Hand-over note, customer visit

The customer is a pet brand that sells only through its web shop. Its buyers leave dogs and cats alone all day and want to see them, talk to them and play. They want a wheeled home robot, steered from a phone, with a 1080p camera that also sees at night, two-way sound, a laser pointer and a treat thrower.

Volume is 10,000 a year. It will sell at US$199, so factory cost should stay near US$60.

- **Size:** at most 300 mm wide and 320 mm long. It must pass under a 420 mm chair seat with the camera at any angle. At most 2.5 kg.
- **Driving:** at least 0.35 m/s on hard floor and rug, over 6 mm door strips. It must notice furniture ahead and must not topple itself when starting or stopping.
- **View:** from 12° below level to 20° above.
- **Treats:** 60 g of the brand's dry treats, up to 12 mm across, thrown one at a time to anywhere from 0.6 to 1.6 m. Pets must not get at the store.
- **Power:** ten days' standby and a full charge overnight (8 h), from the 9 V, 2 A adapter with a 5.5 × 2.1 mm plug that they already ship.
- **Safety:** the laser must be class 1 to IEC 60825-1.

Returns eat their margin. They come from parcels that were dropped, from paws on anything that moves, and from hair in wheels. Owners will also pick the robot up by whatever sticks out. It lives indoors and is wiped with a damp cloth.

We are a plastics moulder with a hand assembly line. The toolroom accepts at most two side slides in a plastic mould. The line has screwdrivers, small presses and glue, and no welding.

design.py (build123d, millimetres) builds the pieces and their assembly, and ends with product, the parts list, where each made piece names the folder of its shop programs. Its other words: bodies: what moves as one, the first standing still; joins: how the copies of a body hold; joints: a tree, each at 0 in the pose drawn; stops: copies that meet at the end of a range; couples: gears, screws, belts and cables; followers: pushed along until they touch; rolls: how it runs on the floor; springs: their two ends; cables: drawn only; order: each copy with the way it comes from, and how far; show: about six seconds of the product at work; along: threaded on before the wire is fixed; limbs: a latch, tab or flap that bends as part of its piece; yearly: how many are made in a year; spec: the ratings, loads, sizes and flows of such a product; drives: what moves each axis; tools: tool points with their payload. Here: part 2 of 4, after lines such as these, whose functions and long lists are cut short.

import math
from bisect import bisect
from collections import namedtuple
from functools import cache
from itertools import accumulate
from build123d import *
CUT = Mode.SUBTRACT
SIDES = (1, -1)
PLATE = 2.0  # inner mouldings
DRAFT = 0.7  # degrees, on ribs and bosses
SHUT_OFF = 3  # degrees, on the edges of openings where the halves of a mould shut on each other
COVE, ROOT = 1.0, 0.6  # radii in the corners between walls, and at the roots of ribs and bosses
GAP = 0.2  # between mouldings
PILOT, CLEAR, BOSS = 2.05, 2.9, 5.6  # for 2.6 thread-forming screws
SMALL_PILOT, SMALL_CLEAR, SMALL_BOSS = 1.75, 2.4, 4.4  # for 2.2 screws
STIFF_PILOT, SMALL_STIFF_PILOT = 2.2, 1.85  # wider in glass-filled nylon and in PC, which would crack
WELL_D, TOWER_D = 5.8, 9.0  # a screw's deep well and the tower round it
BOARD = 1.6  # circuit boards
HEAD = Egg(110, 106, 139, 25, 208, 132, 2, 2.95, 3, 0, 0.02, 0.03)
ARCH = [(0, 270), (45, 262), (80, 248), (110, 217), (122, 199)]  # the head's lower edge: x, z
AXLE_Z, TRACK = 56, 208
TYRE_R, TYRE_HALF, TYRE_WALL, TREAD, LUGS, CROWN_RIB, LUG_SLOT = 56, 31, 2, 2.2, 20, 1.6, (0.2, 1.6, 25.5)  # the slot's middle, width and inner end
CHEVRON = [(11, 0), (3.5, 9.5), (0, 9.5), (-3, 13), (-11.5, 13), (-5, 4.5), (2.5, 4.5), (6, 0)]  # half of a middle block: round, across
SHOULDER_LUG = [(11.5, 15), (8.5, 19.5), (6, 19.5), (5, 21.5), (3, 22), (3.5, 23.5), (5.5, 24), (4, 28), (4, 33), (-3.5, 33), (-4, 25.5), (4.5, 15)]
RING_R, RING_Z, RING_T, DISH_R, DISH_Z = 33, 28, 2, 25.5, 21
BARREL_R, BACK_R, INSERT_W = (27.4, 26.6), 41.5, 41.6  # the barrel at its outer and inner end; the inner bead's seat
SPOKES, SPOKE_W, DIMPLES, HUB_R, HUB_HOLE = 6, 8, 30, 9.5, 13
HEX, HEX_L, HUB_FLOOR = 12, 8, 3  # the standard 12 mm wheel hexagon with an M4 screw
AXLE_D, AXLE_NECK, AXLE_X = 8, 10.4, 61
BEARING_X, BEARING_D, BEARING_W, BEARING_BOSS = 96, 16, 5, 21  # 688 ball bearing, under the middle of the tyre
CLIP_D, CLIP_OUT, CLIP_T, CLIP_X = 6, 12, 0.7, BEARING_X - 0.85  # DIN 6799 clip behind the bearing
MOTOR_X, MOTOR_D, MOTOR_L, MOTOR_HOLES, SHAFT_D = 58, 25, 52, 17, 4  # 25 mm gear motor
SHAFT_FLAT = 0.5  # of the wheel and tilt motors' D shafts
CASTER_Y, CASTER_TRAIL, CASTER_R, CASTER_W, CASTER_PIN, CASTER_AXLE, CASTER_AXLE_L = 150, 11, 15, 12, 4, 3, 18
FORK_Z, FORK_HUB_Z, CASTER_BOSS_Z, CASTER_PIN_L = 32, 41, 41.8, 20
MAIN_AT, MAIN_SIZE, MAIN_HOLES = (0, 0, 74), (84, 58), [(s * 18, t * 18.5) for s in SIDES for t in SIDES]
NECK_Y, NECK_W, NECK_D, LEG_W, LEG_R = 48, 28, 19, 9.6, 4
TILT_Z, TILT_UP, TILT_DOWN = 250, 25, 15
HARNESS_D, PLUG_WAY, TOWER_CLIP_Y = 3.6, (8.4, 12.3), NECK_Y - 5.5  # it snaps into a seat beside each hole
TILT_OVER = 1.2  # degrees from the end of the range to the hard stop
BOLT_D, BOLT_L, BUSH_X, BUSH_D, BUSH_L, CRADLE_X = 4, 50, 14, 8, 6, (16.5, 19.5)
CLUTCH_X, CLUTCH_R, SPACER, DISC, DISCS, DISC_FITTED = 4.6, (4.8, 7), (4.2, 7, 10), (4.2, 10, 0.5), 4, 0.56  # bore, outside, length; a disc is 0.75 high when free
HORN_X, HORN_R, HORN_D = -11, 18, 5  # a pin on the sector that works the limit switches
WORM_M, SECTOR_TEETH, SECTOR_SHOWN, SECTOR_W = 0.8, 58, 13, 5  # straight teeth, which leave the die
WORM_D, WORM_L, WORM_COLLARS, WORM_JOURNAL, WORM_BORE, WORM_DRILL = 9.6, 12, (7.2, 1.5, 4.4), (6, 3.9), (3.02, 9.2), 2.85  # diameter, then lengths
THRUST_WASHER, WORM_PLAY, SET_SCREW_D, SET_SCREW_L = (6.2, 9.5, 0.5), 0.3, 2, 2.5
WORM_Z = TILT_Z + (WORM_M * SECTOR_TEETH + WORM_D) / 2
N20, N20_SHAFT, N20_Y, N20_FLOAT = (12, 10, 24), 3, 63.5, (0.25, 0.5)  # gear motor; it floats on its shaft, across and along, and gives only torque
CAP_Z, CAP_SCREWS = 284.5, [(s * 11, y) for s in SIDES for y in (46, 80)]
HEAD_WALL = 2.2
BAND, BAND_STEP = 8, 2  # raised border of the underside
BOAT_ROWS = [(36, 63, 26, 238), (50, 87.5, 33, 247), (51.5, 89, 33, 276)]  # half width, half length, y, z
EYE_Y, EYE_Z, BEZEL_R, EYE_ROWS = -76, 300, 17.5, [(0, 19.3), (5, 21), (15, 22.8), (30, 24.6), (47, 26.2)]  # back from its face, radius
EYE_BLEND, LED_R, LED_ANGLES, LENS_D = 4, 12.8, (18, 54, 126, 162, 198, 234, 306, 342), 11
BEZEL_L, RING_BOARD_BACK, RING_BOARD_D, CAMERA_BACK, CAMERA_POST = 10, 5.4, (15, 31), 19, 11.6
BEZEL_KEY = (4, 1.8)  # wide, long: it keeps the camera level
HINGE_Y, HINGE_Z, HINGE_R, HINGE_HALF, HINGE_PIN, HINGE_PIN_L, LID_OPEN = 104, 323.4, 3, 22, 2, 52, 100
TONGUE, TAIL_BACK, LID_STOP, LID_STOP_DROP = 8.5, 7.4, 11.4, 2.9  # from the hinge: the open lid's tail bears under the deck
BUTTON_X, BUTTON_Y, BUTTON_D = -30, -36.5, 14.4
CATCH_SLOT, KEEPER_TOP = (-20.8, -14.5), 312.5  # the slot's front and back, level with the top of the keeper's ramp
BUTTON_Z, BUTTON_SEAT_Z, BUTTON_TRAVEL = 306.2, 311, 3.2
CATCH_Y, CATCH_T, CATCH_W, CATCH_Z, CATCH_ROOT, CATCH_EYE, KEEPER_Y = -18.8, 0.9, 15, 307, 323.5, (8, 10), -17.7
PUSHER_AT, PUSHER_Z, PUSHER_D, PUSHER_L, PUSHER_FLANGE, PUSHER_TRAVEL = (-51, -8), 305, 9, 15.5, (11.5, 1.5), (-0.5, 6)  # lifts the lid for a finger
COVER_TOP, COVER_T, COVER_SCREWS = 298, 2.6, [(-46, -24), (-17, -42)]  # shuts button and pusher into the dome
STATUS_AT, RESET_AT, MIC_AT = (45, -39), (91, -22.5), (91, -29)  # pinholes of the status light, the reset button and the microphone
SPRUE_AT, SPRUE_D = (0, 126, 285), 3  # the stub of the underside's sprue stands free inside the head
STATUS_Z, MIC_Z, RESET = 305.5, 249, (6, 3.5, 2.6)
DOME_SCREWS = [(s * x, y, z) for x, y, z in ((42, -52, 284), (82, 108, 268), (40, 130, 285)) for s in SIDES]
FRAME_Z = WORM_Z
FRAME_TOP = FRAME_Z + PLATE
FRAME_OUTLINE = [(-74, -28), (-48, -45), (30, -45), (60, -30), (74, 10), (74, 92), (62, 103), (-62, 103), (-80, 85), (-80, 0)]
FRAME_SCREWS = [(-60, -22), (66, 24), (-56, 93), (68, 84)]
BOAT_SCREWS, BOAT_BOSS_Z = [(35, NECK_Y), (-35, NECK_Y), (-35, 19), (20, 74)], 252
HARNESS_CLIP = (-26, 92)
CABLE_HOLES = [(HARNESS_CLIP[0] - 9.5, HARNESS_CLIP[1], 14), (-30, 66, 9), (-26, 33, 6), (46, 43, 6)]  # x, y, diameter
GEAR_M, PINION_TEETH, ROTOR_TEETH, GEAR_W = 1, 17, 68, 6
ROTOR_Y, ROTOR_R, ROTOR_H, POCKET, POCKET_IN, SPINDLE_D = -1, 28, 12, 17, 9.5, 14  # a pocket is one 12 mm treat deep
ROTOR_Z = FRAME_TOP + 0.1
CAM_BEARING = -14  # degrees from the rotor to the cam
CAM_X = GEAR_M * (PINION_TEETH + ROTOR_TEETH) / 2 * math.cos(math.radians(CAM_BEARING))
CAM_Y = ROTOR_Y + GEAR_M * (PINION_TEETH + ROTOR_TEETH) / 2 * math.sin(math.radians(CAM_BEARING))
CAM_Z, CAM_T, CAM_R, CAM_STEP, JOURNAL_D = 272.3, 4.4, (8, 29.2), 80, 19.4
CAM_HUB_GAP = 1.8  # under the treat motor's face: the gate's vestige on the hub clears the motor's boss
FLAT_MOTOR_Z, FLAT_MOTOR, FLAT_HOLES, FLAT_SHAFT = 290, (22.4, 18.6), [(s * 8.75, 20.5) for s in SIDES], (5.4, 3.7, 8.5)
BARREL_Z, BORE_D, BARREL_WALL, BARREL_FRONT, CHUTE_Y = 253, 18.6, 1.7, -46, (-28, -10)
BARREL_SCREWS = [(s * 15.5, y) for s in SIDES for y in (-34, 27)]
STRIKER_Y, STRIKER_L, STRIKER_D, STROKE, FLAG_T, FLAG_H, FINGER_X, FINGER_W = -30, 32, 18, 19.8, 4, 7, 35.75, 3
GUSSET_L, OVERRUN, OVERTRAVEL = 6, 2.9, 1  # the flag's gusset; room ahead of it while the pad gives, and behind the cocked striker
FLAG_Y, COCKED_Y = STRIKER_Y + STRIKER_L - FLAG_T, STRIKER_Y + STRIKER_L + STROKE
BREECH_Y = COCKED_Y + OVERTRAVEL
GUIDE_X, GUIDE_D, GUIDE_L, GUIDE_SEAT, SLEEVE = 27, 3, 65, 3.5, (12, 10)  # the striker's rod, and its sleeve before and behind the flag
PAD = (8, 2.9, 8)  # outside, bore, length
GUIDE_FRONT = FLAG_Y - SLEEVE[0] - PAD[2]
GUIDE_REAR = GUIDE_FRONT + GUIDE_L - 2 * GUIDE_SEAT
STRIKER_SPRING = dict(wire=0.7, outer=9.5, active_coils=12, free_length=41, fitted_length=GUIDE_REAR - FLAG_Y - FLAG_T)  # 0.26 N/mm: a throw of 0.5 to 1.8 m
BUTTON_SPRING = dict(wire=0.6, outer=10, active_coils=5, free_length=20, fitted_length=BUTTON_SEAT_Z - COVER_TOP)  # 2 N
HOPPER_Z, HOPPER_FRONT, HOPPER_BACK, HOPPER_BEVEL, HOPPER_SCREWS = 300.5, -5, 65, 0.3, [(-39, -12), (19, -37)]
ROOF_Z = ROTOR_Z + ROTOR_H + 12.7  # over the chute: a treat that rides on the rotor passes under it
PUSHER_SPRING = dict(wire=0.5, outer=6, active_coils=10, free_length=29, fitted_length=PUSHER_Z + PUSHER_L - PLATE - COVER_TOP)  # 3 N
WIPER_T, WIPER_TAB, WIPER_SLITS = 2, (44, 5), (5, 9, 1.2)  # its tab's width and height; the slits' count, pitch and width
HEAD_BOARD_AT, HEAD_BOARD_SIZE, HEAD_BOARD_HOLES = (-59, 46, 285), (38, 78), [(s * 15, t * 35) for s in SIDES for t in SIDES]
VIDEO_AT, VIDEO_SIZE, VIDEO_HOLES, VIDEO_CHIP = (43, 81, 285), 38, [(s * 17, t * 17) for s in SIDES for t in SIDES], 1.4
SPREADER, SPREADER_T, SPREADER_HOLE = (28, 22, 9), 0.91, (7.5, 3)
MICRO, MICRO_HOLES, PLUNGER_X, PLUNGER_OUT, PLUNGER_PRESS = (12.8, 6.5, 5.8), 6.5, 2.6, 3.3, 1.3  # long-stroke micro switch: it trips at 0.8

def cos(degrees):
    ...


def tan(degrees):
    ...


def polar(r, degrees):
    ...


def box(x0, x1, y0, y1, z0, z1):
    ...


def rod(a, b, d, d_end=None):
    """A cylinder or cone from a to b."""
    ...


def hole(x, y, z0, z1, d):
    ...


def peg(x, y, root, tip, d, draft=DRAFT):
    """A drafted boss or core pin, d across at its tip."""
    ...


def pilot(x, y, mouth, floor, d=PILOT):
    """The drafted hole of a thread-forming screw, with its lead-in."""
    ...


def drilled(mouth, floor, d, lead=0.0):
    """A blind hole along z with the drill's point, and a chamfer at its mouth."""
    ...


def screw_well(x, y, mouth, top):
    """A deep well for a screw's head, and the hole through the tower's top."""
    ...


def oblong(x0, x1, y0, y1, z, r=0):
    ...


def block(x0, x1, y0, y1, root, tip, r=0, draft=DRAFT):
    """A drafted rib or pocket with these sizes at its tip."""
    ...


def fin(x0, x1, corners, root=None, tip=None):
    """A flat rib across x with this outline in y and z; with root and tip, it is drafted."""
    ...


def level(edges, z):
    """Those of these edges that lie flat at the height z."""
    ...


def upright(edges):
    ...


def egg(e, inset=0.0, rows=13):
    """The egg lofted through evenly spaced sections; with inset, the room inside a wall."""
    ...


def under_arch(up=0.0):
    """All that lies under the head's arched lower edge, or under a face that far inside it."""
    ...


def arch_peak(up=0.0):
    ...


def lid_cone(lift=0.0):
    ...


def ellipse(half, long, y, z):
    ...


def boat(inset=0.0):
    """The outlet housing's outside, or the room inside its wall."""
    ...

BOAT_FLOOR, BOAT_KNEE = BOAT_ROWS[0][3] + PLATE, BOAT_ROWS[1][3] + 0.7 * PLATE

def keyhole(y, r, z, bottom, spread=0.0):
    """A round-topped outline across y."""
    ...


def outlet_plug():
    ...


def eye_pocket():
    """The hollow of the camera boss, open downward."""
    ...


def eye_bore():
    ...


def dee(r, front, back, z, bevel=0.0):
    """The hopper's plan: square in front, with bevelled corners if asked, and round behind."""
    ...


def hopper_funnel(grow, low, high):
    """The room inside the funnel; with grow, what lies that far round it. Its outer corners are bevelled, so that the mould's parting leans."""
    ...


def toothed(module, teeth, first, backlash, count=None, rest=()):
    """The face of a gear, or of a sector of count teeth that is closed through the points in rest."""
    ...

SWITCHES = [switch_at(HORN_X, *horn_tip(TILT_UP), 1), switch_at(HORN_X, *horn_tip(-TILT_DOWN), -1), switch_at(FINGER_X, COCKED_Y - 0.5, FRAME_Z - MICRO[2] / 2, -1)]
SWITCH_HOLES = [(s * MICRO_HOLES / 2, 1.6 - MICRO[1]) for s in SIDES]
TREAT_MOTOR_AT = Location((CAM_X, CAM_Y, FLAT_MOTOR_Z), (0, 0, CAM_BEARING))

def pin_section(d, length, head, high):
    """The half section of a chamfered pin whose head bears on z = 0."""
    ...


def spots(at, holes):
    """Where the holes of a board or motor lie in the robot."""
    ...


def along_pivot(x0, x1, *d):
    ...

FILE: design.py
def make_sector():
    """About the pivot, which lies along z; the teeth point to +y, the clutch's ring to +z and the horn to -z"""
    (inner, outer), half = CLUTCH_R, SECTOR_W / 2
    with BuildPart() as part:
        extrude(toothed(WORM_M, SECTOR_TEETH, 90 - 360 / SECTOR_TEETH * (SECTOR_SHOWN - 1) / 2, 0.1, SECTOR_SHOWN, [(-outer + 1, 0), (outer - 1, 0)]), amount=half, both=True)
        add([peg(0, 0, 0, CLUTCH_X, 2 * outer - 0.2, 1.5), rod((0, 0, 0), (0, 0, -half), 2 * outer, 2 * outer - 0.2), peg(0, 0, -half, SPACER[2] - BUSH_X, SPACER[1] + 1, 1.5)])
        add(peg(0, HORN_R, -half, HORN_X - 2, HORN_D - 0.1, 1))
        add([peg(0, 0, CLUTCH_X + 1, half, 2 * inner - 0.2, 3), *(peg(0, 0, s * 6, 0, BOLT_D + 0.1, 1.5) for s in SIDES)], mode=CUT)
    return part.part


def make_tilt_bush():
    """A trunnion that the bolt clamps to the neck and the head turns on; its flange lies on z = 0"""
    with BuildPart() as part:
        with BuildSketch(Plane.XZ):
            bore, flange = BOLT_D / 2 + 0.05, CRADLE_X[0] - BUSH_X - 0.15
            Polygon((bore + 0.3, 0), (5.5, 0), (5.5, flange), (BUSH_D / 2, flange), (BUSH_D / 2, BUSH_L - 0.4), (BUSH_D / 2 - 0.4, BUSH_L), (bore, BUSH_L), (bore, 0.3), align=None)
        revolve(axis=Axis.Z)
    return part.part


# ---------------------------------------------------------------- Wheels: z points outward from the middle of the tyre

def tyre_section(depth, beads=True):
    """The tyre's solid section, depth under the tread's crown; the side walls come in once the depth passes the tread."""
    wall = max(depth - TREAD, 0)
    side, crown = TYRE_HALF - 0.3 * bool(depth) - wall, TYRE_R - depth
    with BuildSketch(Plane.XZ) as section:
        with BuildLine():
            ThreePointArc((crown - 1.2, -20 + depth * 0.2), (crown, 0), (crown - 1.2, 20 - depth * 0.2))
            for s, seat in zip(SIDES, BARREL_R):
                bead = RING_Z - RING_T - wall * 2
                shoulder = ThreePointArc((crown - 1.2, s * (20 - depth * 0.2)), (crown - 5 + depth * 0.3, s * (TYRE_HALF - 3.2 - depth * 0.7)), (43, s * side))
                if beads:
                    flank = ThreePointArc(shoulder @ 1, (37.4 + wall * 0.4, s * (side - 1.2 - wall * 0.1)), (RING_R + 0.3 + wall * 0.3, s * bead))
                    Polyline(flank @ 1, (seat + 0.05 - wall, s * bead), (sum(BARREL_R) / 2 + 0.05 - wall, 0))
                else:
                    Polyline(shoulder @ 1, (42, s * (side - 2)), (42, 0))
        make_face()
    return section.sketch


def lug(corners, root):
    """A tread block with these corners (round, across), on the side of the tyre that faces +x."""
    return Solid.extrude(Face(Wire.make_polygon([(root, y, z) for y, z in corners])), (TYRE_R + 1 - root, 0, 0))


def make_tyre():
    (middle, wide, start), first = LUG_SLOT, 120 / LUGS
    with BuildPart() as part:
        with PolarLocations(0, LUGS, first):
            add([lug(CHEVRON + [(y, -z) for y, z in CHEVRON[-2:0:-1]], 50), *(lug([(y, s * z) for y, z in SHOULDER_LUG], 41) for s in SIDES)])
        with PolarLocations(0, LUGS // 2, first):
            add([box(40, 60, middle - wide / 2, middle + wide / 2, s * start, s * 34) for s in SIDES], mode=CUT)
        Cylinder(TYRE_R + 0.5, CROWN_RIB)
        revolve(tyre_section(0, beads=False), Axis.Z, mode=Mode.INTERSECT)
        revolve(tyre_section(TREAD), Axis.Z)
        revolve(tyre_section(TREAD + TYRE_WALL), Axis.Z, mode=CUT)
        add(hole(0, 0, -TYRE_HALF - 1, 0, 2 * BACK_R), mode=CUT)
    return part.part


def make_tyre_insert():
    """A foam ring that fills the tyre"""
    crown, half = TYRE_R - TREAD - TYRE_WALL - 0.1, INSERT_W / 2
    with BuildPart() as part:
        with BuildSketch(Plane.XZ) as section:
            Polygon((BARREL_R[1] + 0.15, -half), (crown - 1.3, -half), (crown, 0), (crown - 1.3, half), (BARREL_R[0], half), align=None)
            fillet([v for v in section.vertices() if abs(v.Y) > 1], 3)
        revolve(axis=Axis.Z)
    return part.part


def make_rim_back():
    """A dish on the barrel's inner end: it carries the tyre's inner bead and keeps hair from the bearing."""
    end, edge, bore, hub, wall = RING_T - RING_Z - 0.05, 0.7 - TYRE_HALF, BARREL_R[1] + 0.05, BEARING_BOSS / 2 + 1.5, 1.8
    with BuildPart() as part:
        with BuildSketch(Plane.XZ) as section:
            Polygon((hub, end), (bore, end), (bore + 0.07, end + 4.5), (bore + 0.5, end + 5), (bore + wall - 0.1, end + 5), (bore + wall, end), (BACK_R - wall - 0.1, edge + wall),
                    (BACK_R - wall, edge + 3), (BACK_R - 0.5, edge + 3), (BACK_R - 0.05, edge + 2.5), (BACK_R - 0.05, edge), (BACK_R - wall - 0.1, edge), (bore + wall, end - wall), (hub, end - wall), align=None)
            corner = lambda *at: section.vertices().sort_by_distance(at)[0]
            fillet(corner(bore + wall, end), wall / 2)
            fillet([corner(bore, end), corner(BACK_R - wall, edge + wall)], ROOT)  # the barrel's chamfer clears the inner one
        revolve(axis=Axis.Z)
    return part.part


def make_rim():
    under, inner_end, sleeve = DISH_Z - 2.2, RING_T - RING_Z, BEARING_X + BEARING_W + 0.6 - TRACK / 2
    floor = HEX_L + HUB_FLOOR
    with BuildPart() as part:
        with BuildSketch(Plane.XZ):
            Polygon((RING_R, RING_Z - RING_T), (RING_R, RING_Z - 0.5), (RING_R - 0.5, RING_Z), (DISH_R + 0.8, RING_Z), (DISH_R, RING_Z - 0.8), (DISH_R - 0.9, DISH_Z),
                    (HUB_HOLE / 2 + 0.5, DISH_Z), (HUB_HOLE / 2, DISH_Z - 0.5), (HUB_HOLE / 2 - 0.2, floor), (2.2, floor), (2.2, 0), (7.2, 0), (7.6, sleeve), (HUB_R - 0.5, sleeve), (HUB_R, under),
                    (DISH_R - 1.1, under), (DISH_R - 0.45, inner_end), (BARREL_R[1] - 0.5, inner_end), (BARREL_R[1], inner_end + 0.5), (BARREL_R[0], RING_Z - RING_T), align=None)
        revolve(axis=Axis.Z)
        with BuildSketch(Plane.XY.offset(under - 1)) as windows:
            Circle(DISH_R - 2.2)
            with PolarLocations(0, SPOKES // 2, 0, 180):
                Rectangle(2 * RING_R, SPOKE_W, mode=CUT)
            Circle(HUB_R + 0.8, mode=CUT)
            fillet(windows.vertices(), 0.9)
        extrude(amount=4, mode=CUT)
        with PolarLocations(0, SPOKES):
            add([block(HUB_R + 1.5, DISH_R - 0.6, -1.5, 1.5, DISH_Z, DISH_Z + 1.6, 1, 20), block(DISH_R - 6, DISH_R - 0.6, -2.8, 2.8, DISH_Z, DISH_Z + 1, 0.5, 20), block(HUB_R - 0.8, DISH_R, -0.7, 0.7, under, under - 9)])
        with BuildSketch(Plane.XY.offset(RING_Z)):
            with PolarLocations((RING_R + DISH_R) / 2 + 0.2, DIMPLES):
                Circle(1)
        extrude(amount=-0.6, mode=CUT)
        with BuildSketch():
            RegularPolygon((HEX + 0.2) / 2, 6, major_radius=False)
        extrude(amount=HEX_L, taper=0.55, mode=CUT)
    return part.part


AXLE_END, AXLE_SHOULDER, AXLE_BORE, AXLE_TAP, AXLE_HEX = AXLE_X - TRACK / 2, BEARING_X + BEARING_W - TRACK / 2, 8, 9, HEX - 0.06
AXLE_SECTION = [(0, AXLE_END), (AXLE_D / 2 - 0.4, AXLE_END), (AXLE_D / 2, AXLE_END + 0.4), (AXLE_D / 2, AXLE_SHOULDER), (AXLE_NECK / 2, AXLE_SHOULDER), (AXLE_NECK / 2, 0),
                (7.2, 0), (7.2, HEX_L - 1.4), (5.8, HEX_L), (0, HEX_L)]
AXLE_GROOVE, AXLE_PLAY = (CLIP_X - TRACK / 2, CLIP_X - TRACK / 2 + CLIP_T + 0.05), 0.06


def dee_socket():
    """The section of the motor's D shaft, with play."""
    with BuildSketch() as section:
        Circle((SHAFT_D + AXLE_PLAY) / 2)
        with Locations((SHAFT_FLAT - (SHAFT_D + AXLE_PLAY) / 2, 0)):
            Rectangle(SHAFT_D, SHAFT_D, align=(Align.MAX, Align.CENTER), mode=CUT)
    return section.sketch


def make_axle():
    """Its D socket slips over the motor's shaft and takes only torque; shoulder and clip hold it in the bearing"""
    with BuildPart() as part:
        with BuildSketch(Plane.XZ):
            Polygon(*AXLE_SECTION, align=None)
            with Locations((CLIP_D / 2, AXLE_GROOVE[0])):
                Rectangle(AXLE_D, AXLE_GROOVE[1] - AXLE_GROOVE[0], align=Align.MIN, mode=CUT)
        revolve(axis=Axis.Z)
        with BuildSketch():
            Circle(8)
            RegularPolygon(AXLE_HEX / 2, 6, major_radius=False, mode=CUT)
        extrude(amount=HEX_L, mode=CUT)
        extrude(dee_socket().translate((0, 0, AXLE_END)), amount=AXLE_BORE, mode=CUT)
        add([rod((0, 0, AXLE_END), (0, 0, AXLE_END + 0.8), SHAFT_D + 0.6, SHAFT_D - 1), hole(0, 0, HEX_L, HEX_L - AXLE_TAP, 4), drilled(HEX_L, HEX_L - AXLE_TAP - 2, 3.3)], mode=CUT)
    return part.part


def make_caster_fork():
    """About its swivel, standing on the floor"""
    top, inside, back = FORK_Z + 2.6, CASTER_W / 2 + 0.3, CASTER_TRAIL + 4.5
    with BuildPart() as part:
        add(block(-inside - 2.4, inside + 2.4, -5.5, back, top, CASTER_R - 4.5))
        add([block(-inside, inside, -10, 20, 5, FORK_Z), fin(-12, 12, [(-7, FORK_Z - 1), (-7, 9), (CASTER_TRAIL - 2.5, 9)])], mode=CUT)
        add(peg(0, 0, top, FORK_HUB_Z, 8.6))
        add([hole(0, 0, FORK_Z - 1, FORK_HUB_Z + 1, CASTER_PIN + 0.2), rod((-12, CASTER_TRAIL, CASTER_R), (12, CASTER_TRAIL, CASTER_R), CASTER_AXLE - 0.04)], mode=CUT)
    return part.part


def make_caster_wheel():
    """About z"""
    half, bore = CASTER_W / 2, CASTER_AXLE / 2 + 0.1
    with BuildPart() as part:
        with BuildSketch(Plane.XZ):
            with BuildLine():
                crown = ThreePointArc((CASTER_R - 1.2, 0.7 - half), (CASTER_R, 0), (CASTER_R - 1.2, half - 0.7))
                side = [(CASTER_R - 2.6, half - 0.7), (CASTER_R - 3, 1.2), (3.9, 1.2), (3.6, half), (bore, half)]
                Polyline(crown @ 1, *side, *[(r, -z) for r, z in side[::-1]], crown @ 0)
            make_face()
        revolve(axis=Axis.Z)
    return part.part


CASTER_PIN_SECTION, CASTER_AXLE_SECTION = pin_section(CASTER_PIN, CASTER_PIN_L, 7, 1.6), pin_section(CASTER_AXLE, CASTER_AXLE_L, 5, 1)


def make_caster_pin():
    """Its head bears on z = 0; the far end is knurled"""
    return turned(*CASTER_PIN_SECTION)


def make_caster_axle():
    """Knurled under its head"""
    return turned(*CASTER_AXLE_SECTION)


# ---------------------------------------------------------------- Head

def eye_boss():
    side = Edge.make_spline([(0, back, -r) for back, r in EYE_ROWS])
    ends = Wire.make_polygon([side @ 1, (0, EYE_ROWS[-1][0], 0), (0, 0, 0), side @ 0], close=False)
    return Solid.revolve(Face(Wire([side, *ends.edges()])), 360, Axis.Y).translate((0, EYE_Y, EYE_Z))


def hinge_lug(x0, x1, bottom):
    """A round-topped lug about the lid's hinge."""
    return Solid.extrude(Face(keyhole(0, HINGE_R, HINGE_Z, bottom, 0.15)), (0, x0 - x1, 0)).rotate(Axis.Z, 90).translate((x0, HINGE_Y, 0))


def hinge_bore(d, end=HINGE_PIN_L / 2 + 1):
    return rod((-HINGE_PIN_L / 2 - 1, HINGE_Y, HINGE_Z), (end, HINGE_Y, HINGE_Z), d)


def dome_openings():
    """Hopper's mouth, slots for catch and hinge, and the holes of pusher, button and status light."""
    mouth = Solid.make_loft([dee(ROTOR_R - 0.6 + g, HOPPER_FRONT + 3 - g, 44, z) for g, z in ((0, 315), (1, 345))], True)
    return [mouth, block(BUTTON_X - CATCH_W / 2 - 0.1, BUTTON_X + CATCH_W / 2 + 0.1, *CATCH_SLOT, 340, KEEPER_TOP, 0, SHUT_OFF),
            block(-HINGE_HALF - 0.25, HINGE_HALF + 0.25, HINGE_Y - TONGUE - 0.2, HINGE_Y + TAIL_BACK + 0.4, 335, 313), peg(*PUSHER_AT, 340, PUSHER_Z, PUSHER_D + 0.3, 0.55),
            peg(BUTTON_X, BUTTON_Y, 335, BUTTON_Z, BUTTON_D + 0.3, 0.55), hole(*STATUS_AT, 300, 330, 1.6), peg(*STATUS_AT, STATUS_Z - 1, STATUS_Z + 4.4, 3.05)]


def make_dome():
    collar_z, deck = BUTTON_Z + 1.8, 2 * HEAD_WALL + 0.2
    keeper = [(BUTTON_Y + 7.7, CATCH_Z + 0.1), (KEEPER_Y, CATCH_Z + 0.1), (KEEPER_Y - 0.05, CATCH_Z + 1), (CATCH_SLOT[0], KEEPER_TOP), (CATCH_SLOT[0], 330), (BUTTON_Y + 7.6, 330)]
    with BuildPart() as room:  # inside, less the deck under the lid, the bosses and the lid's keeper and stop
        add(egg(HEAD, HEAD_WALL))
        add(lid_cone(-6).cut(egg(HEAD, deck)), mode=CUT)
        add(eye_pocket())
        add([peg(x, y, 330, z, BOSS) for x, y, z in DOME_SCREWS] + [peg(BUTTON_X, BUTTON_Y, 335, collar_z, BUTTON_D + 3.2)], mode=CUT)
        add([fin(BUTTON_X + s * 2, BUTTON_X + s * 3.5, keeper, 331, CATCH_Z) for s in SIDES], mode=CUT)
        add([peg(*PUSHER_AT, 335, PUSHER_Z + PUSHER_FLANGE[1] + PUSHER_TRAVEL[1], PUSHER_D + 3.4), peg(*STATUS_AT, 320, STATUS_Z, BOSS)], mode=CUT)
        add([peg(x, y, 330, COVER_TOP, BOSS - 0.2, 0.55) for x, y in COVER_SCREWS], mode=CUT)
        add(block(-HINGE_HALF - 2, HINGE_HALF + 2, HINGE_Y - LID_STOP - 0.6, HINGE_Y - TONGUE + 1, 335, HINGE_Z - LID_STOP_DROP), mode=CUT)
    with BuildPart() as part:
        add(egg(HEAD))
        add(eye_boss())
        fillet([e for e in part.edges(Select.NEW) if e.geom_type == GeomType.BSPLINE], EYE_BLEND)
        add([under_arch(), arch_peak(), lid_cone().cut(egg(HEAD, HEAD_WALL + GAP))], mode=CUT)
        add([hinge_lug(s * (HINGE_HALF + 0.45), s * HINGE_PIN_L / 2, HINGE_Z - 5) for s in SIDES])
        add(room.part, mode=CUT)
        add(dome_openings() + [eye_bore()], mode=CUT)
        add([pilot(x, y, z, z + 12) for x, y, z in DOME_SCREWS] + [pilot(x, y, COVER_TOP, COVER_TOP + 14) for x, y in COVER_SCREWS] + [hinge_bore(HINGE_PIN - 0.02)], mode=CUT)
    return part.part


def catch_eye(front=CATCH_Y - 1):
    wide, high = CATCH_EYE
    return box(BUTTON_X - wide / 2, BUTTON_X + wide / 2, front, CATCH_Y + CATCH_T + 0.5, CATCH_Z, CATCH_Z + high)


def hinge_tongue():
    """Fills the dome's notch, and ends in a tail that hangs into the head"""
    root, tip = (Vector(-reach, -LID_STOP_DROP).rotate(Axis.Z, LID_OPEN) for reach in (TONGUE - 0.9, LID_STOP))
    corners = [(-TONGUE, 8), (-TONGUE, -0.6), (-3.6, -HINGE_R), (-0.5, -HINGE_R), (root.X, root.Y), (tip.X, tip.Y), (TAIL_BACK - 0.2, tip.Y), (TAIL_BACK + 0.1, 8)]
    return fin(-HINGE_HALF, HINGE_HALF, [(HINGE_Y + y, HINGE_Z + z) for y, z in corners])


def make_lid():
    back, end = CATCH_Y + CATCH_T, CATCH_Z - 2.6
    catch = [(back + 0.3, 335), (back, end), (CATCH_Y + 0.4, end), (CATCH_Y, end + 0.8), (CATCH_Y - 0.3, 335)]  # a springy loop with a lead-in
    with BuildPart() as part:
        add(egg(HEAD) & lid_cone(0.8))
        add(egg(HEAD, HEAD_WALL).cut(peg(*PUSHER_AT, 340, PUSHER_Z + PUSHER_L, PUSHER_D - 0.6)), mode=CUT)
        add(fin(BUTTON_X - CATCH_W / 2, BUTTON_X + CATCH_W / 2, catch) & egg(HEAD, HEAD_WALL / 2))
        with BuildSketch(Plane.XZ.offset(-CATCH_Y)):  # its corners clear the hopper
            with Locations(*[(BUTTON_X + s * CATCH_W / 2, end) for s in SIDES]):
                RegularPolygon(2, 4)
        extrude(amount=2, both=True, mode=CUT)
        add(hinge_tongue() & egg(HEAD).fuse(hinge_lug(-HINGE_HALF - 1, HINGE_HALF + 1, HINGE_Z - 7)))
        add([catch_eye(), hinge_bore(HINGE_PIN + 0.2)], mode=CUT)
    return part.part


HINGE_PIN_SECTION = pin_section(HINGE_PIN, HINGE_PIN_L, 3.4, 0.9)


def make_hinge_pin():
    """Knurled under its head, which bears on z = 0"""
    return turned(*HINGE_PIN_SECTION)


def make_lid_button():
    ramp = KEEPER_Y + 0.5
    toe = [(BUTTON_Y + 6, BUTTON_Z), (ramp - 2.4, BUTTON_Z), (ramp, BUTTON_Z + 3.6), (ramp - 0.05, BUTTON_Z + 4), (ramp - 3.6, BUTTON_Z + 10), (ramp - 4.8, BUTTON_Z + 10),
           (ramp - 8, BUTTON_Z + 4.5), (ramp - 9.6, BUTTON_Z + 1.8), (BUTTON_Y + 6, BUTTON_Z + 1.8)]  # its lower ramp frees the catch, its upper one leads the closing catch past
    keel = [(BUTTON_Y + 5.6, BUTTON_Z), (BUTTON_Y + 5.7, BUTTON_Z - PLATE), (ramp - 4.4, BUTTON_Z - PLATE), (ramp - 2.6, BUTTON_Z)]  # stiffens the toe and keys the button
    with BuildPart() as room:  # with a cross that seats the spring
        add(peg(BUTTON_X, BUTTON_Y, BUTTON_Z - 1, 330, BUTTON_D - 3.6, 0.55) & egg(HEAD, 1.6))
        add([block(BUTTON_X - a, BUTTON_X + a, BUTTON_Y - b, BUTTON_Y + b, 331, BUTTON_SEAT_Z) for a, b in ((7, 0.6), (0.6, 7))], mode=CUT)
    with BuildPart() as part:
        add(peg(BUTTON_X, BUTTON_Y, BUTTON_Z, 330, BUTTON_D - 0.46, 0.55) & egg(HEAD))
        add([hole(BUTTON_X, BUTTON_Y, BUTTON_Z, BUTTON_Z + 1.8, BUTTON_D + 2).cut(box(-40, -20, BUTTON_Y + 7.4, -20, 300, 320)), fin(BUTTON_X - 1.4, BUTTON_X + 1.4, toe, BUTTON_Z - 1, 316)])  # flange and toe
        add(fin(BUTTON_X - 1.3, BUTTON_X + 1.3, keel, BUTTON_Z + 1, BUTTON_Z - 3))
        add(room.part, mode=CUT)
    return part.part


def make_lid_pusher():
    """A cup over its spring; its flange lies on z = 0"""
    (flange, thick), r, bore = PUSHER_FLANGE, PUSHER_D / 2, PUSHER_SPRING["outer"] / 2 + 0.2
    with BuildPart() as part:
        with BuildSketch(Plane.XZ):
            Polygon((bore + 0.15, 0), (flange / 2, 0), (flange / 2, thick), (r, thick), (r - 0.14, PUSHER_L - 0.6), (r - 0.7, PUSHER_L), (0, PUSHER_L), (0, PUSHER_L - PLATE), (bore, PUSHER_L - PLATE), align=None)
        revolve(axis=Axis.Z)
    return part.part


def make_latch_cover():
    """Screwed into the dome; its cups seat the springs and stop button and pusher"""
    button, cup_z = (BUTTON_X, BUTTON_Y), BUTTON_Z - BUTTON_TRAVEL
    with BuildPart() as part:
        with BuildSketch(Plane.XY.offset(COVER_TOP)):
            chain = [Vector(at) for at in (PUSHER_AT, COVER_SCREWS[0], button, COVER_SCREWS[1])]
            for a, b in zip(chain, chain[1:]):
                SlotCenterPoint((a + b) / 2, b, 9)
            for at, d in ((button, BUTTON_D + 1.6), (PUSHER_AT, PUSHER_D + 3)):
                with Locations(at):
                    Circle(d / 2)
            with Locations(*COVER_SCREWS):
                Circle(CLEAR / 2, mode=CUT)
        extrude(amount=-COVER_T)
        add([peg(*button, COVER_TOP, cup_z, BUTTON_D - 0.4), peg(*PUSHER_AT, COVER_TOP, PUSHER_Z + PUSHER_TRAVEL[0], PUSHER_D + 1)])
        add([peg(*button, cup_z + 1, COVER_TOP, BUTTON_SPRING["outer"] + 0.5), peg(*PUSHER_AT, PUSHER_Z, COVER_TOP, PUSHER_SPRING["outer"] + 0.4)], mode=CUT)
        add(block(BUTTON_X - 1.6, BUTTON_X + 1.6, BUTTON_Y, BUTTON_Y + 9, cup_z + 1, cup_z - 2.5), mode=CUT)
    return part.part


def boat_opening():
    a, b, y, _ = BOAT_ROWS[-1]
    return Solid.make_loft([ellipse(a - 4.6 - g, b - 4.6 - g, y, z) for g, z in ((0.5, 250), (0, 280))], True)


def make_head_underside():
    pan, (long, wide, _) = BAND_STEP + PLATE, RESET
    with BuildPart() as part:
        add(egg(HEAD, HEAD_WALL + GAP) & under_arch(PLATE + GAP))
        add(egg(HEAD, BAND - 1.6) & under_arch(pan))
        add([peg(x, y, 230, z, TOWER_D) for x, y, z in DOME_SCREWS] + [peg(x, y, 240, FRAME_Z, BOSS) for x, y in FRAME_SCREWS] + [peg(*at, 232, MIC_Z + 3, 8.6) for at in (MIC_AT, RESET_AT)])
        add(peg(*SPRUE_AT[:2], ARCH[0][1] + BAND_STEP, SPRUE_AT[2], SPRUE_D, 1.5))
        add(under_arch(GAP), mode=CUT)
        add(egg(HEAD, BAND + 0.6) & under_arch(BAND_STEP), mode=CUT)
        add([boat_opening(), *(screw_well(x, y, 230, z) for x, y, z in DOME_SCREWS), *(pilot(x, y, FRAME_Z, FRAME_Z - 13) for x, y in FRAME_SCREWS)], mode=CUT)
        with BuildSketch(Plane.XY.offset(MIC_Z)):  # seat of the reset button
            with Locations(RESET_AT):
                Rectangle(long + 0.06, wide + 0.06)
        extrude(amount=4, taper=-DRAFT, mode=CUT)
        add([hole(*RESET_AT, 228, MIC_Z - 1, 1.4), peg(*RESET_AT, MIC_Z + 1, MIC_Z - 2, 2.6)], mode=CUT)
        add([peg(*MIC_AT, 228, MIC_Z + 1, 3), hole(*MIC_AT, MIC_Z, MIC_Z + 4, 6.05)], mode=CUT)
    return part.part

def neck_slot():
    """Its ends are the tilt's hard stops."""
    reach = lambda tilt, z: (NECK_D / 2 - 0.1) / cos(tilt + TILT_OVER) + (TILT_Z - z) * tan(tilt + TILT_OVER)
    rows = [oblong(-NECK_W / 2 - 0.4, NECK_W / 2 + 0.4, NECK_Y - reach(TILT_DOWN, z), NECK_Y + reach(TILT_UP, z), z, 2) for z in (BOAT_FLOOR - 4, BOAT_FLOOR + 0.5)]
    return Solid.make_loft(rows, True)


def make_outlet_housing():
    keel, barrel_seat = BOAT_FLOOR - 1, BARREL_Z - PLATE
    with BuildPart() as room:  # inside, less its bosses and the pivot's cradles
        add(boat(PLATE))
        add([peg(x, y, keel, BOAT_BOSS_Z, BOSS) for x, y in BOAT_SCREWS] + [peg(x, y, keel, barrel_seat, BOSS) for x, y in BARREL_SCREWS], mode=CUT)
        add([block(s * CRADLE_X[0], s * CRADLE_X[1], NECK_Y - 7, NECK_Y + 7, keel, TILT_Z - 0.1) for s in SIDES] + [block(s * 18, s * 34, NECK_Y - 0.7, NECK_Y + 0.7, keel, TILT_Z - 6.5) for s in SIDES], mode=CUT)
    with BuildPart() as part:
        add(boat() & under_arch(BAND_STEP - 0.03))
        add(room.part, mode=CUT)
        add([outlet_plug(), neck_slot(), along_pivot(-22, 22, BUSH_D + GAP)], mode=CUT)
        fillet(level(part.edges(), BOAT_KNEE), PLATE)
        add([pilot(x, y, BOAT_BOSS_Z, BOAT_BOSS_Z - 10) for x, y in BOAT_SCREWS] + [pilot(x, y, barrel_seat, barrel_seat - 8.5) for x, y in BARREL_SCREWS], mode=CUT)
    return part.part


WORM_Y = (NECK_Y - WORM_L / 2 - WORM_COLLARS[1], NECK_Y + WORM_L / 2 + WORM_COLLARS[2])  # the collars' faces
THRUST_Y = (WORM_Y[0] - THRUST_WASHER[2] - WORM_PLAY / 2, WORM_Y[1] + THRUST_WASHER[2] + WORM_PLAY / 2)
WORM_BEARINGS = [(THRUST_Y[0] - 3, THRUST_Y[0]), (THRUST_Y[1], THRUST_Y[1] + 3)]
WORM_SEAT = WORM_JOURNAL[0] + 0.15


def frame_pockets():
    """What the tilt motor and the worm lie in."""
    (wide, high, long), (across, along), above = N20, N20_FLOAT, FRAME_TOP + 1
    pockets = [block(-wide / 2 - across, wide / 2 + across, N20_Y - along, N20_Y + long + along, above, WORM_Z - high / 2 - across), block(-5, 5, N20_Y + long - 1, N20_Y + long + 5, above, WORM_Z - 2)]
    pockets.append(block(-3.6, 3.6, WORM_BEARINGS[1][1], N20_Y, above, WORM_Z - 3.6))
    for y0, y1 in WORM_BEARINGS:
        pockets += [rod((0, y0 - 1, WORM_Z), (0, y1 + 1.2, WORM_Z), WORM_SEAT), box(-5, 5, y0 - 1, y1 + 1.2, WORM_Z, above)]
    return pockets


def make_head_frame():
    """The plate that carries the head's drives and boards"""
    top, root, wall = FRAME_TOP, FRAME_Z + PLATE / 2, 1.8 + N20_FLOAT[0]
    posts = [(x, y, FLAT_MOTOR_Z) for x, y in spots(TREAT_MOTOR_AT, FLAT_HOLES)] + [(x, y, HOPPER_Z) for x, y in HOPPER_SCREWS]
    posts += [(x, y, CAP_Z) for x, y in CAP_SCREWS] + [(x, y, HEAD_BOARD_AT[2]) for x, y in spots(HEAD_BOARD_AT, HEAD_BOARD_HOLES)]
    video_posts, (front, rear), side = spots(VIDEO_AT, VIDEO_HOLES), WORM_BEARINGS, N20[0] / 2 + wall
    with BuildPart() as legs:
        add([peg(x, y, root, BOAT_BOSS_Z, TOWER_D) for x, y in BOAT_SCREWS])
        add([block(s * (CRADLE_X[0] + 0.2), s * (CRADLE_X[1] - 0.2), NECK_Y - 6, NECK_Y + 6, root, TILT_Z + 0.1, 0, 0.55) for s in SIDES])  # caps of the pivot's bushes
        webs = [block(s * 18, s * 31.5, NECK_Y - 0.6, NECK_Y + 0.6, root, TILT_Z + 6.5) for s in SIDES]
        for a, b in (((sum(CRADLE_X) / 2 - 0.1, NECK_Y + 5.8), BOAT_SCREWS[3]), BOAT_SCREWS[1:3]):  # these take the worm's thrust down to the pivot
            webs.append(Plane(a, Vector(b) - Vector(a), (0, 0, 1)) * block(0, math.dist(a, b), -0.65, 0.65, root, BOAT_BOSS_Z + 3))
        add(webs)
        fillet(upright(legs.edges(Select.NEW)), PLATE / 4)
    with BuildPart() as trough:  # round the worm, whose thrust its sides carry, and the tilt motor
        add(block(-side, side, front[0] - 3, N20_Y + N20[2] + wall, root, WORM_Z - N20[1] / 2 - wall))
        add(block(-2 * side, 2 * side, 0, N20_Y - wall, WORM_Z - 10, WORM_Z - 3.5), mode=CUT)
        add([block(-6.6, 6.6, front[0] - 2.8, front[1], root, WORM_Z - 4.8), block(-6.7, 6.7, rear[0], N20_Y, root, WORM_Z - 5.1), block(-6.6, 6.6, N20_Y + N20[2], N20_Y + N20[2] + 6.6, root, WORM_Z - 3.6)])
    with BuildPart() as part:
        with BuildSketch(Plane.XY.offset(FRAME_Z)) as plan:
            Polygon(*FRAME_OUTLINE, align=None)
            fillet(plan.vertices(), 5)
            with Locations(*FRAME_SCREWS):
                Circle(CLEAR / 2, mode=CUT)
            for x, y, d in CABLE_HOLES + [(CAM_X, CAM_Y, JOURNAL_D + 0.3)]:
                with Locations((x, y)):
                    Circle(d / 2, mode=CUT)
            with Locations(HARNESS_CLIP):
                Circle(HARNESS_D / 2, mode=CUT)
                Rectangle(HARNESS_D, HARNESS_D - 0.6, align=(Align.MAX, Align.CENTER), mode=CUT)
            with Locations((0, sum(CHUTE_Y) / 2)):
                RectangleRounded(BORE_D - 0.6, CHUTE_Y[1] - CHUTE_Y[0], 2, mode=CUT)
        extrude(amount=PLATE)
        add([peg(x, y, root, z, BOSS) for x, y, z in posts] + [peg(x, y, root, VIDEO_AT[2], SMALL_BOSS) for x, y in video_posts])
        fillet(part.edges(Select.NEW), ROOT)
        add(peg(0, ROTOR_Y, top, ROTOR_Z + ROTOR_H - 3, SPINDLE_D - 0.3, 0.55))
        add(legs.part)
        fillet(part.edges(Select.NEW), PLATE / 5)
        add(trough.part)
        fillet(part.edges(Select.NEW), ROOT)
        for at in SWITCHES:
            seat = at.position.Z + MICRO[2] / 2
            add([solid for x, y in spots(at, SWITCH_HOLES) for solid in (peg(x, y, FRAME_Z + 1, seat, 3.6), hole(x, y, FRAME_Z, seat - 5, 1.94))])
        add([box(-6.4, 6.4, *THRUST_Y, FRAME_Z - 8, top + 1), along_pivot(-22, 22, BUSH_D + GAP), *frame_pockets()], mode=CUT)
        add([screw_well(x, y, top + 1, BOAT_BOSS_Z) for x, y in BOAT_SCREWS] + [peg(0, ROTOR_Y, FRAME_Z - 1, ROTOR_Z + ROTOR_H - 5, SPINDLE_D - 4)], mode=CUT)
        add([pilot(x, y, z, FRAME_Z - 0.5) for x, y, z in posts] + [pilot(x, y, VIDEO_AT[2], FRAME_Z - 0.5, SMALL_PILOT) for x, y in video_posts], mode=CUT)
    return part.part


def make_tilt_cap():
    """Closes the tilt motor's pocket and the worm's bearings"""
    with BuildPart() as part:
        with BuildSketch(Plane.XY.offset(CAP_Z)):
            with Locations((0, (WORM_BEARINGS[0][0] - 0.5 + N20_Y + N20[2] - 2) / 2)):
                RectangleRounded(2 * CAP_SCREWS[0][0] + 7, N20_Y + N20[2] - 1.5 - WORM_BEARINGS[0][0], 3.5)
            with Locations(*CAP_SCREWS):
                Circle(CLEAR / 2, mode=CUT)
        extrude(amount=PLATE)
        add([block(-4.7, 4.7, y0 + 0.1, y1 - 0.1, CAP_Z, WORM_Z + 0.1) for y0, y1 in WORM_BEARINGS])
        add([block(-4, 4, y - 0.8, y + 0.8, CAP_Z, WORM_Z + N20[1] / 2 + N20_FLOAT[0]) for y in (N20_Y + 4, N20_Y + 17)])
        add([rod((0, y0 - 1, WORM_Z), (0, y1 + 1, WORM_Z), WORM_SEAT) for y0, y1 in WORM_BEARINGS], mode=CUT)
    return part.part


WORM_LEAD, WORM_TIP, WORM_ROOT = math.pi * WORM_M, WORM_D / 2 + WORM_M, WORM_D / 2 - 1.25 * WORM_M
WORM_GROOVE = WORM_LEAD / 2 + 0.1 - 2.5 * WORM_M * tan(20)  # its width at the root
WORM_CHAMFER = WORM_TIP - WORM_COLLARS[0] / 2  # from each collar up to the tips, so that the thread starts blunt
WORM_END, SET_SCREW_AT = -WORM_L / 2 - WORM_COLLARS[2] - WORM_JOURNAL[1], -WORM_L / 2 - WORM_COLLARS[2] / 2


def make_worm():
    """Right-handed, about z, with a thrust collar and a journal at each end; it slips onto the motor's shaft from above"""
    half, over = WORM_L / 2, WORM_TIP + 0.1
    flank = WORM_GROOVE / 2 + (over - WORM_ROOT) * tan(20)
    section = Face(Wire.make_polygon([(WORM_ROOT, 0, -WORM_GROOVE / 2), (over, 0, -flank), (over, 0, flank), (WORM_ROOT, 0, WORM_GROOVE / 2)]))
    turn = Solid.sweep(section, Wire([Edge.make_helix(WORM_LEAD, WORM_LEAD, WORM_D / 2)]), is_frenet=True)
    collar, journal = WORM_COLLARS[0] / 2, WORM_JOURNAL[0] / 2
    shaft = lambda s, long: [(WORM_TIP, s * (half - WORM_CHAMFER)), (collar, s * half), (collar, s * (half + long)), (journal, s * (half + long)), (journal, s * (half + long + WORM_JOURNAL[1] - 0.3)),
                             (journal - 0.3, s * (half + long + WORM_JOURNAL[1])), (0, s * (half + long + WORM_JOURNAL[1]))]
    with BuildPart() as part:
        with BuildSketch(Plane.XZ):
            Polygon(*shaft(1, WORM_COLLARS[1])[::-1], *shaft(-1, WORM_COLLARS[2]), align=None)
        revolve(axis=Axis.Z)
        for k in range(-4, 4):
            add(turn.rotate(Axis.Z, 45).translate((0, 0, (k + 0.125) * WORM_LEAD)), mode=CUT, clean=False)
        add([hole(0, 0, WORM_END, WORM_END + WORM_BORE[1], WORM_BORE[0]), drilled(WORM_END, WORM_END + WORM_BORE[1] + 0.6, WORM_DRILL, 0.27)], mode=CUT)
        add(rod((0, 0, SET_SCREW_AT), (-WORM_TIP, 0, SET_SCREW_AT), SET_SCREW_D), mode=CUT)
    return part.part


def make_rotor():
    """Four pockets and a toothed flange, about z"""
    under, wall = ROTOR_H - PLATE, 1.6
    with BuildPart() as part:
        extrude(toothed(GEAR_M, ROTOR_TEETH, CAM_BEARING + 180 / ROTOR_TEETH, 0.12), amount=GEAR_W)
        add(peg(0, 0, GEAR_W, ROTOR_H, 2 * ROTOR_R - 0.3))
        with BuildSketch():
            Circle(GEAR_M * ROTOR_TEETH / 2 - 3)
            Circle(ROTOR_R + 0.2, mode=CUT)
        extrude(amount=GEAR_W - PLATE, taper=1, mode=CUT)
        with BuildSketch() as hollows:
            Circle(ROTOR_R - wall)
            with PolarLocations(0, 2, 0, 180):
                Rectangle(3 * ROTOR_R, POCKET + 2 * wall, mode=CUT)
            fillet(hollows.vertices(), 0.6)
        extrude(amount=under, taper=0.55, mode=CUT)
        with BuildSketch() as pockets:
            with PolarLocations(ROTOR_R / 2 + POCKET_IN, 4):
                Rectangle(ROTOR_R, POCKET)
            with Locations(Rot(0, 0, 45)):
                Circle(ROTOR_R - wall, mode=Mode.INTERSECT)
            fillet(pockets.vertices(), 1.5)
        extrude(amount=ROTOR_H, taper=0.55, mode=CUT)
        add([peg(0, 0, -1, under, SPINDLE_D - 0.1, 0.55), *(peg(*polar(9.9, 45 + 90 * k), -1, under, 2.2) for k in range(4))], mode=CUT)
    return part.part


def snail(inset):
    """The cam's face: a dwell, an even rise and the step."""
    low, high = (r - inset for r in CAM_R)
    rise = Edge.make_spline([polar(low + (high - low) * k / 16, CAM_STEP + 50 + 295 * k / 16) for k in range(17)])
    tip, foot = polar(high, CAM_STEP - math.degrees(inset / high)), polar(low, CAM_STEP - math.degrees(inset / low))
    return Face(Wire([Edge.make_three_point_arc(foot, polar(low, CAM_STEP + 25), rise @ 0), rise, Edge.make_three_point_arc(rise @ 1, polar(high, CAM_STEP - 9), tip), Edge.make_line(tip, foot)]))


def flat_shaft(z0, z1, grow=0.0):
    d, flats, _ = FLAT_SHAFT
    return hole(0, 0, z0, z1, d + grow) & box(-d, d, -(flats + grow) / 2, (flats + grow) / 2, z0 - 1, z1 + 1)


def make_cam_gear():
    """Snail cam, journal and pinion in one, about z; a screw draws it onto the motor's shaft"""
    teeth_z, floor = ROTOR_Z - CAM_Z, FLAT_MOTOR_Z - FLAT_SHAFT[2] - CAM_Z
    with BuildPart() as part:
        loft([snail(0.06), snail(0).translate((0, 0, CAM_T))], ruled=True)
        add(peg(0, 0, CAM_T, teeth_z, JOURNAL_D - 0.1, 1))
        extrude(toothed(GEAR_M, PINION_TEETH, CAM_BEARING + 180, 0.12).translate((0, 0, teeth_z)), amount=GEAR_W + 0.5)
        add(peg(0, 0, teeth_z + GEAR_W, FLAT_MOTOR_Z - CAM_HUB_GAP - CAM_Z, 9))
        extrude(snail(2.2), amount=CAM_T - PLATE, mode=CUT)
        add([peg(0, 0, 0, floor - PLATE, 2 * CAM_R[0] - 3.8), flat_shaft(floor, floor + 12, 0.06), hole(0, 0, 0, floor, SMALL_CLEAR)], mode=CUT)
        add([peg(0, s * 4.7, 0, teeth_z + GEAR_W - 1.5, 2) for s in SIDES], mode=CUT)
    return part.part


def along_guide(y0, y1, *d):
    return rod((GUIDE_X, y0, BARREL_Z), (GUIDE_X, y1, BARREL_Z), *d)


def barrel_half(side):
    """Half of the tube, with its closed breech, its screw lugs and the two ears that clamp the guide rod."""
    r, flange, ear = BORE_D / 2 + BARREL_WALL, BARREL_Z + side * PLATE, GUIDE_X + 5.2
    (inner, front), (_, rear) = BARREL_SCREWS[:2]
    nose, end = GUIDE_FRONT - GUIDE_SEAT - PLATE, GUIDE_REAR + GUIDE_SEAT + 1.8
    with BuildPart() as half:
        add(rod((0, -60, BARREL_Z), (0, 40, BARREL_Z), 2 * r) & block(-20, 20, BARREL_FRONT, BREECH_Y + PLATE, BARREL_Z, BARREL_Z + side * 12))
        add([along_guide(y0, y1, 9.4) & block(0, 40, y0 + 0.11, y1 - 0.11, BARREL_Z, BARREL_Z + side * 4.9) for y0, y1 in ((nose, GUIDE_FRONT + 0.05), (GUIDE_REAR - 0.05, end))])
        with BuildSketch(Plane.XY.offset(min(BARREL_Z, flange))):
            with Locations((0, front), (0, rear)):
                SlotCenterToCenter(2 * inner, 7)
            Polygon((9, front - 3.5), (inner + 3.5, front - 3.5), (ear, nose), (ear, GUIDE_FRONT), (9, GUIDE_FRONT), align=None)
            Polygon((12, rear - 3.5), (GUIDE_X - 5.4, rear - 3.5), (GUIDE_X - 5.4, GUIDE_REAR), (ear, GUIDE_REAR), (ear, end), (GUIDE_X - 6, end), (12, rear + 3.5), align=None)
            with Locations(*BARREL_SCREWS):
                Circle(CLEAR / 2, mode=CUT)
        extrude(amount=PLATE)
        add(along_guide(GUIDE_FRONT - GUIDE_SEAT - 0.2, GUIDE_REAR + GUIDE_SEAT + 0.2, GUIDE_D), mode=CUT)
    return half.part


def barrel_bore(side):
    return rod((0, -60, BARREL_Z), (0, 40, BARREL_Z), BORE_D) & block(-20, 20, -50, BREECH_Y, BARREL_Z - side, BARREL_Z + side * 10)


def flag_slot():
    front, low, top = FLAG_Y - GUSSET_L - OVERRUN, BARREL_Z - 1, BARREL_Z + FLAG_H + 0.3
    return fin(0, 12, [(front - (top - low) * tan(SHUT_OFF), low), (BREECH_Y, low), (BREECH_Y, top), (front, top)])


def make_barrel_base():
    with BuildPart() as part:
        add(barrel_half(-1))
        add(barrel_bore(-1), mode=CUT)
    return part.part


def make_barrel_top():
    """With the chute from the rotor"""
    (y0, y1), half = CHUTE_Y, BORE_D / 2 - 0.4
    with BuildPart() as part:
        add(barrel_half(1))
        add(block(-half - 1.7, half + 1.7, y0 - 1.7, y1 + 1.7, BARREL_Z, FRAME_Z - 0.1, 3.5, 1))
        add([barrel_bore(1), flag_slot(), block(-half + 0.15, half - 0.15, y0 + 0.15, y1 - 0.15, FRAME_Z, BARREL_Z + 1, 2)], mode=CUT)
    return part.part


def make_striker():
    """A cup with a flag that the cam draws back, and a sleeve that runs on the guide rod; its face lies on y = 0"""
    r, flag_y = STRIKER_D / 2, STRIKER_L - FLAG_T
    left, right, shoulder, top = FINGER_X - FINGER_W / 2, FINGER_X + FINGER_W / 2, CAM_Z - 0.8 - BARREL_Z, CAM_Z + CAM_T - 0.4 - BARREL_Z
    sleeve = lambda y0, y1, *d: rod((GUIDE_X, y0, 0), (GUIDE_X, y1, 0), *d)
    with BuildPart() as part:
        add(rod((0, 0, 0), (0, STRIKER_L, 0), STRIKER_D - 0.6, STRIKER_D))
        with BuildSketch(Plane.XZ.offset(-STRIKER_L)):
            Polygon((4, 0.3), (GUIDE_X + 2, 0.3), (right, 9), (right, top), (left, top), (left, shoulder), (left - 4, shoulder), (r + 5, FLAG_H), (4, FLAG_H), align=None)
        extrude(amount=FLAG_T, taper=0.55)
        fillet([e for e in part.edges().filter_by(Plane.XZ).group_by(Axis.Y)[1] if e.center().Z > shoulder + 1 and e.length > FINGER_W], 1.2)
        with BuildSketch(Plane.XY.offset(1)):
            Polygon((r - 2, flag_y - GUSSET_L), (r - 0.6, flag_y - GUSSET_L), (r + 4.5, flag_y), (r - 2, flag_y), align=None)
        extrude(amount=3)
        add([sleeve(flag_y - SLEEVE[0], flag_y, PAD[0] - 0.6, PAD[0] - 0.3), sleeve(flag_y, STRIKER_L, 9.9, 10), sleeve(STRIKER_L, STRIKER_L + SLEEVE[1], 6.6, 6.3)])
        add([rod((0, PLATE, 0), (0, STRIKER_L + 1, 0), STRIKER_D - 4, STRIKER_D - 3.4), sleeve(0, 2 * STRIKER_L, GUIDE_D + 0.2)], mode=CUT)
    return part.part


def make_rubber_pad():
    """70 Shore A, on the guide rod: it stops the striker short of the cam"""
    with BuildPart() as part:
        with BuildSketch():
            Circle(PAD[0] / 2)
            Circle(PAD[1] / 2, mode=CUT)
        extrude(amount=PAD[2])
    return part.part


def coil(spring):
    with BuildPart() as part:
        with BuildSketch():
            Circle(spring["outer"] / 2)
            Circle(spring["outer"] / 2 - spring["wire"], mode=CUT)
        extrude(amount=spring["fitted_length"])
    return part.part


def make_striker_spring():
    return coil(STRIKER_SPRING)


def make_button_spring():
    return coil(BUTTON_SPRING)


def make_pusher_spring():
    return coil(PUSHER_SPRING)


def hopper_hood(grow):
    """The vault over the chute, out to the funnel's front wall; with grow, its outside."""
    r, eaves = ROTOR_R + 0.3 + grow * 0.8, HOPPER_Z + 1 + grow / 2
    vault = hole(0, ROTOR_Y, HOPPER_Z - 0.1 + grow, eaves, 2 * r).fuse(rod((0, ROTOR_Y, eaves), (0, ROTOR_Y, ROOF_Z + grow), 2 * r, 2 * (r - ROOF_Z - grow + eaves)))
    return vault & block(-40, 40, -40, HOPPER_FRONT + PLATE + 0.1 - grow / 2, HOPPER_Z - 1, ROOF_Z + grow + 0.1, 0, SHUT_OFF)


def wiper_slot():
    wide, high = WIPER_TAB
    return block(-wide / 2, wide / 2, HOPPER_FRONT - WIPER_T + 0.1, HOPPER_FRONT - 0.1, ROOF_Z - 0.1, ROOF_Z + high, 0, 0.55)


def make_hopper():
    """A funnel behind, a hood over the chute in front, and a skirt round the rotor"""
    top, skirt, r, (wide, high) = HOPPER_Z + PLATE, ROTOR_Z + GEAR_W + 0.4, ROTOR_R + 0.3, WIPER_TAB
    with BuildPart() as part:
        add(hopper_funnel(PLATE, HOPPER_Z + 1, 345) & egg(HEAD, 2 * HEAD_WALL + 0.5))
        add([peg(0, ROTOR_Y, top, skirt, 2 * r + 3.3, 1), hopper_hood(PLATE)])
        add(block(-wide / 2 - 1.5, wide / 2 + 1.5, HOPPER_FRONT - WIPER_T - 1.5, HOPPER_FRONT + 1, ROOF_Z, ROOF_Z + high))
        with BuildSketch(Plane.XY.offset(HOPPER_Z)):
            for x, y in HOPPER_SCREWS:
                SlotCenterPoint((x * 0.7, ROTOR_Y + (y - ROTOR_Y) * 0.7), (x, y), 7)
            with Locations(*HOPPER_SCREWS):
                Circle(CLEAR / 2, mode=CUT)
        extrude(amount=PLATE)
        add(peg(0, ROTOR_Y, skirt - 1, HOPPER_Z, 2 * r, 1), mode=CUT)
        add([hopper_funnel(0, top, 346), Solid.extrude(Face(dee(r - 0.4, HOPPER_FRONT + PLATE, ROTOR_Y, HOPPER_Z - 0.1)), (0, 0, PLATE + 0.2))], mode=CUT)
        add([hopper_hood(0), wiper_slot()], mode=CUT)
    return part.part


def wiper_outline():
    """Slit fingers that reach down to the rotor, and a barbed tab; y = 0 lies under the hood's roof."""
    (wide, high), (count, pitch, slit), hem = WIPER_TAB, WIPER_SLITS, ROTOR_Z + ROTOR_H + 0.4 - ROOF_Z
    side = [(ROTOR_R - 0.8, hem), (ROTOR_R - 0.8, -3.3), (ROTOR_R - 4.1, 0), (wide / 2, 0), (wide / 2, high), (wide / 2 + 0.8, high), (wide / 2 - 0.8, high + 3)]
    slits = [(pitch * (k - (count - 1) / 2) + s * slit / 2, y) for k in range(count) for s, y in ((-1, hem), (-1, -2.5), (1, -2.5), (1, hem))]
    return side + [(-x, y) for x, y in side[::-1]] + slits


def make_wiper():
    """A silicone curtain: it sweeps spare treats off each pocket, and gives way to one that sticks"""
    with BuildPart() as part:
        with BuildSketch():
            Polygon(*wiper_outline(), align=None)
        extrude(amount=WIPER_T)
    return part.part


def make_camera_bezel():
    """Its face lies on z = 0 and looks along +z."""
    board, posts = -RING_BOARD_BACK, [(0, s * CAMERA_POST) for s in SIDES]
    with BuildPart() as part:
        with BuildSketch(Plane.XZ):
            Polygon((LENS_D / 2, -1), (LENS_D / 2 + 1, 0.3), (7.5, 0.3), (7.9, 0), (BEZEL_R - 0.3, 0), (BEZEL_R, -0.3), (BEZEL_R - 0.12, -BEZEL_L), (BEZEL_R - 1.4, -BEZEL_L), (BEZEL_R - 1.6, -PLATE),
                    (8.9, -PLATE), (8.8, board), (7.4, board), (7.3, -PLATE), (LENS_D / 2, -PLATE), align=None)
        revolve(axis=Axis.Z)
        add([peg(x, y, -PLATE, -CAMERA_BACK, SMALL_BOSS, 0.55) for x, y in posts])
        with BuildSketch(Plane.XY.offset(-BEZEL_L)):  # the key
            Circle(BEZEL_R - 0.14)
            Circle(BEZEL_R - 1.38, mode=CUT)
            Rectangle(BEZEL_KEY[0], 2 * BEZEL_R, align=(Align.CENTER, Align.MIN), mode=Mode.INTERSECT)
        extrude(amount=-BEZEL_KEY[1])
        add([pilot(x, y, -CAMERA_BACK, -PLATE - 1, SMALL_STIFF_PILOT) for x, y in posts], mode=CUT)
        with BuildSketch():
            with Locations(*[polar(LED_R, a) for a in LED_ANGLES]):
                Circle(1.55)
        extrude(amount=-PLATE, mode=CUT)
        with BuildSketch():
            with Locations(*[polar(LED_R + 0.5, 90 * s) for s in SIDES]):
                Circle(0.8)
        extrude(amount=-0.5, mode=CUT)
    return part.part


def make_heat_spreader():
    """Stuck on the video chip"""
    (long, wide, high), t = SPREADER, SPREADER_T
    with BuildPart() as part:
        with BuildSketch(Plane.XZ):
            with Locations((0, high)):
                RectangleRounded(long, 2 * high, 2 * t)
                RectangleRounded(long - 2 * t, 2 * (high - t), t, mode=CUT)
            Rectangle(long + 2, 2 * high, mode=Mode.INTERSECT)
        extrude(amount=wide / 2, both=True)
        add(hole(0, SPREADER_HOLE[0], -1, 2, SPREADER_HOLE[1]), mode=CUT)
    return part.part


# ---------------------------------------------------------------- Circuit boards, bare

def board(size, holes, notch=None, pins=(), bevel=None):
    with BuildPart() as part:
        with BuildSketch() as plan:
            if bevel:
                Rectangle(*size)
                for s in SIDES:
                    with Locations((s * size[0] / 2, size[1] / 2)):
                        Polygon((-bevel[0], 0), (0, -bevel[1]), (bevel[0], 0), align=None, mode=CUT)
                fillet(plan.vertices(), 2)
            else:
                RectangleRounded(*size, 2)
            if notch:
                with Locations((0, -size[1] / 2)):
                    RectangleRounded(notch[0], 2 * notch[1], 1, mode=CUT)
            with Locations(*holes):
                Circle(1.35, mode=CUT)
            for x, y, d in pins:
                with Locations((x, y)):
                    Circle(d / 2, mode=CUT)
        extrude(amount=BOARD)
    return part.part


def make_main_board():
    return board(MAIN_SIZE, MAIN_HOLES)
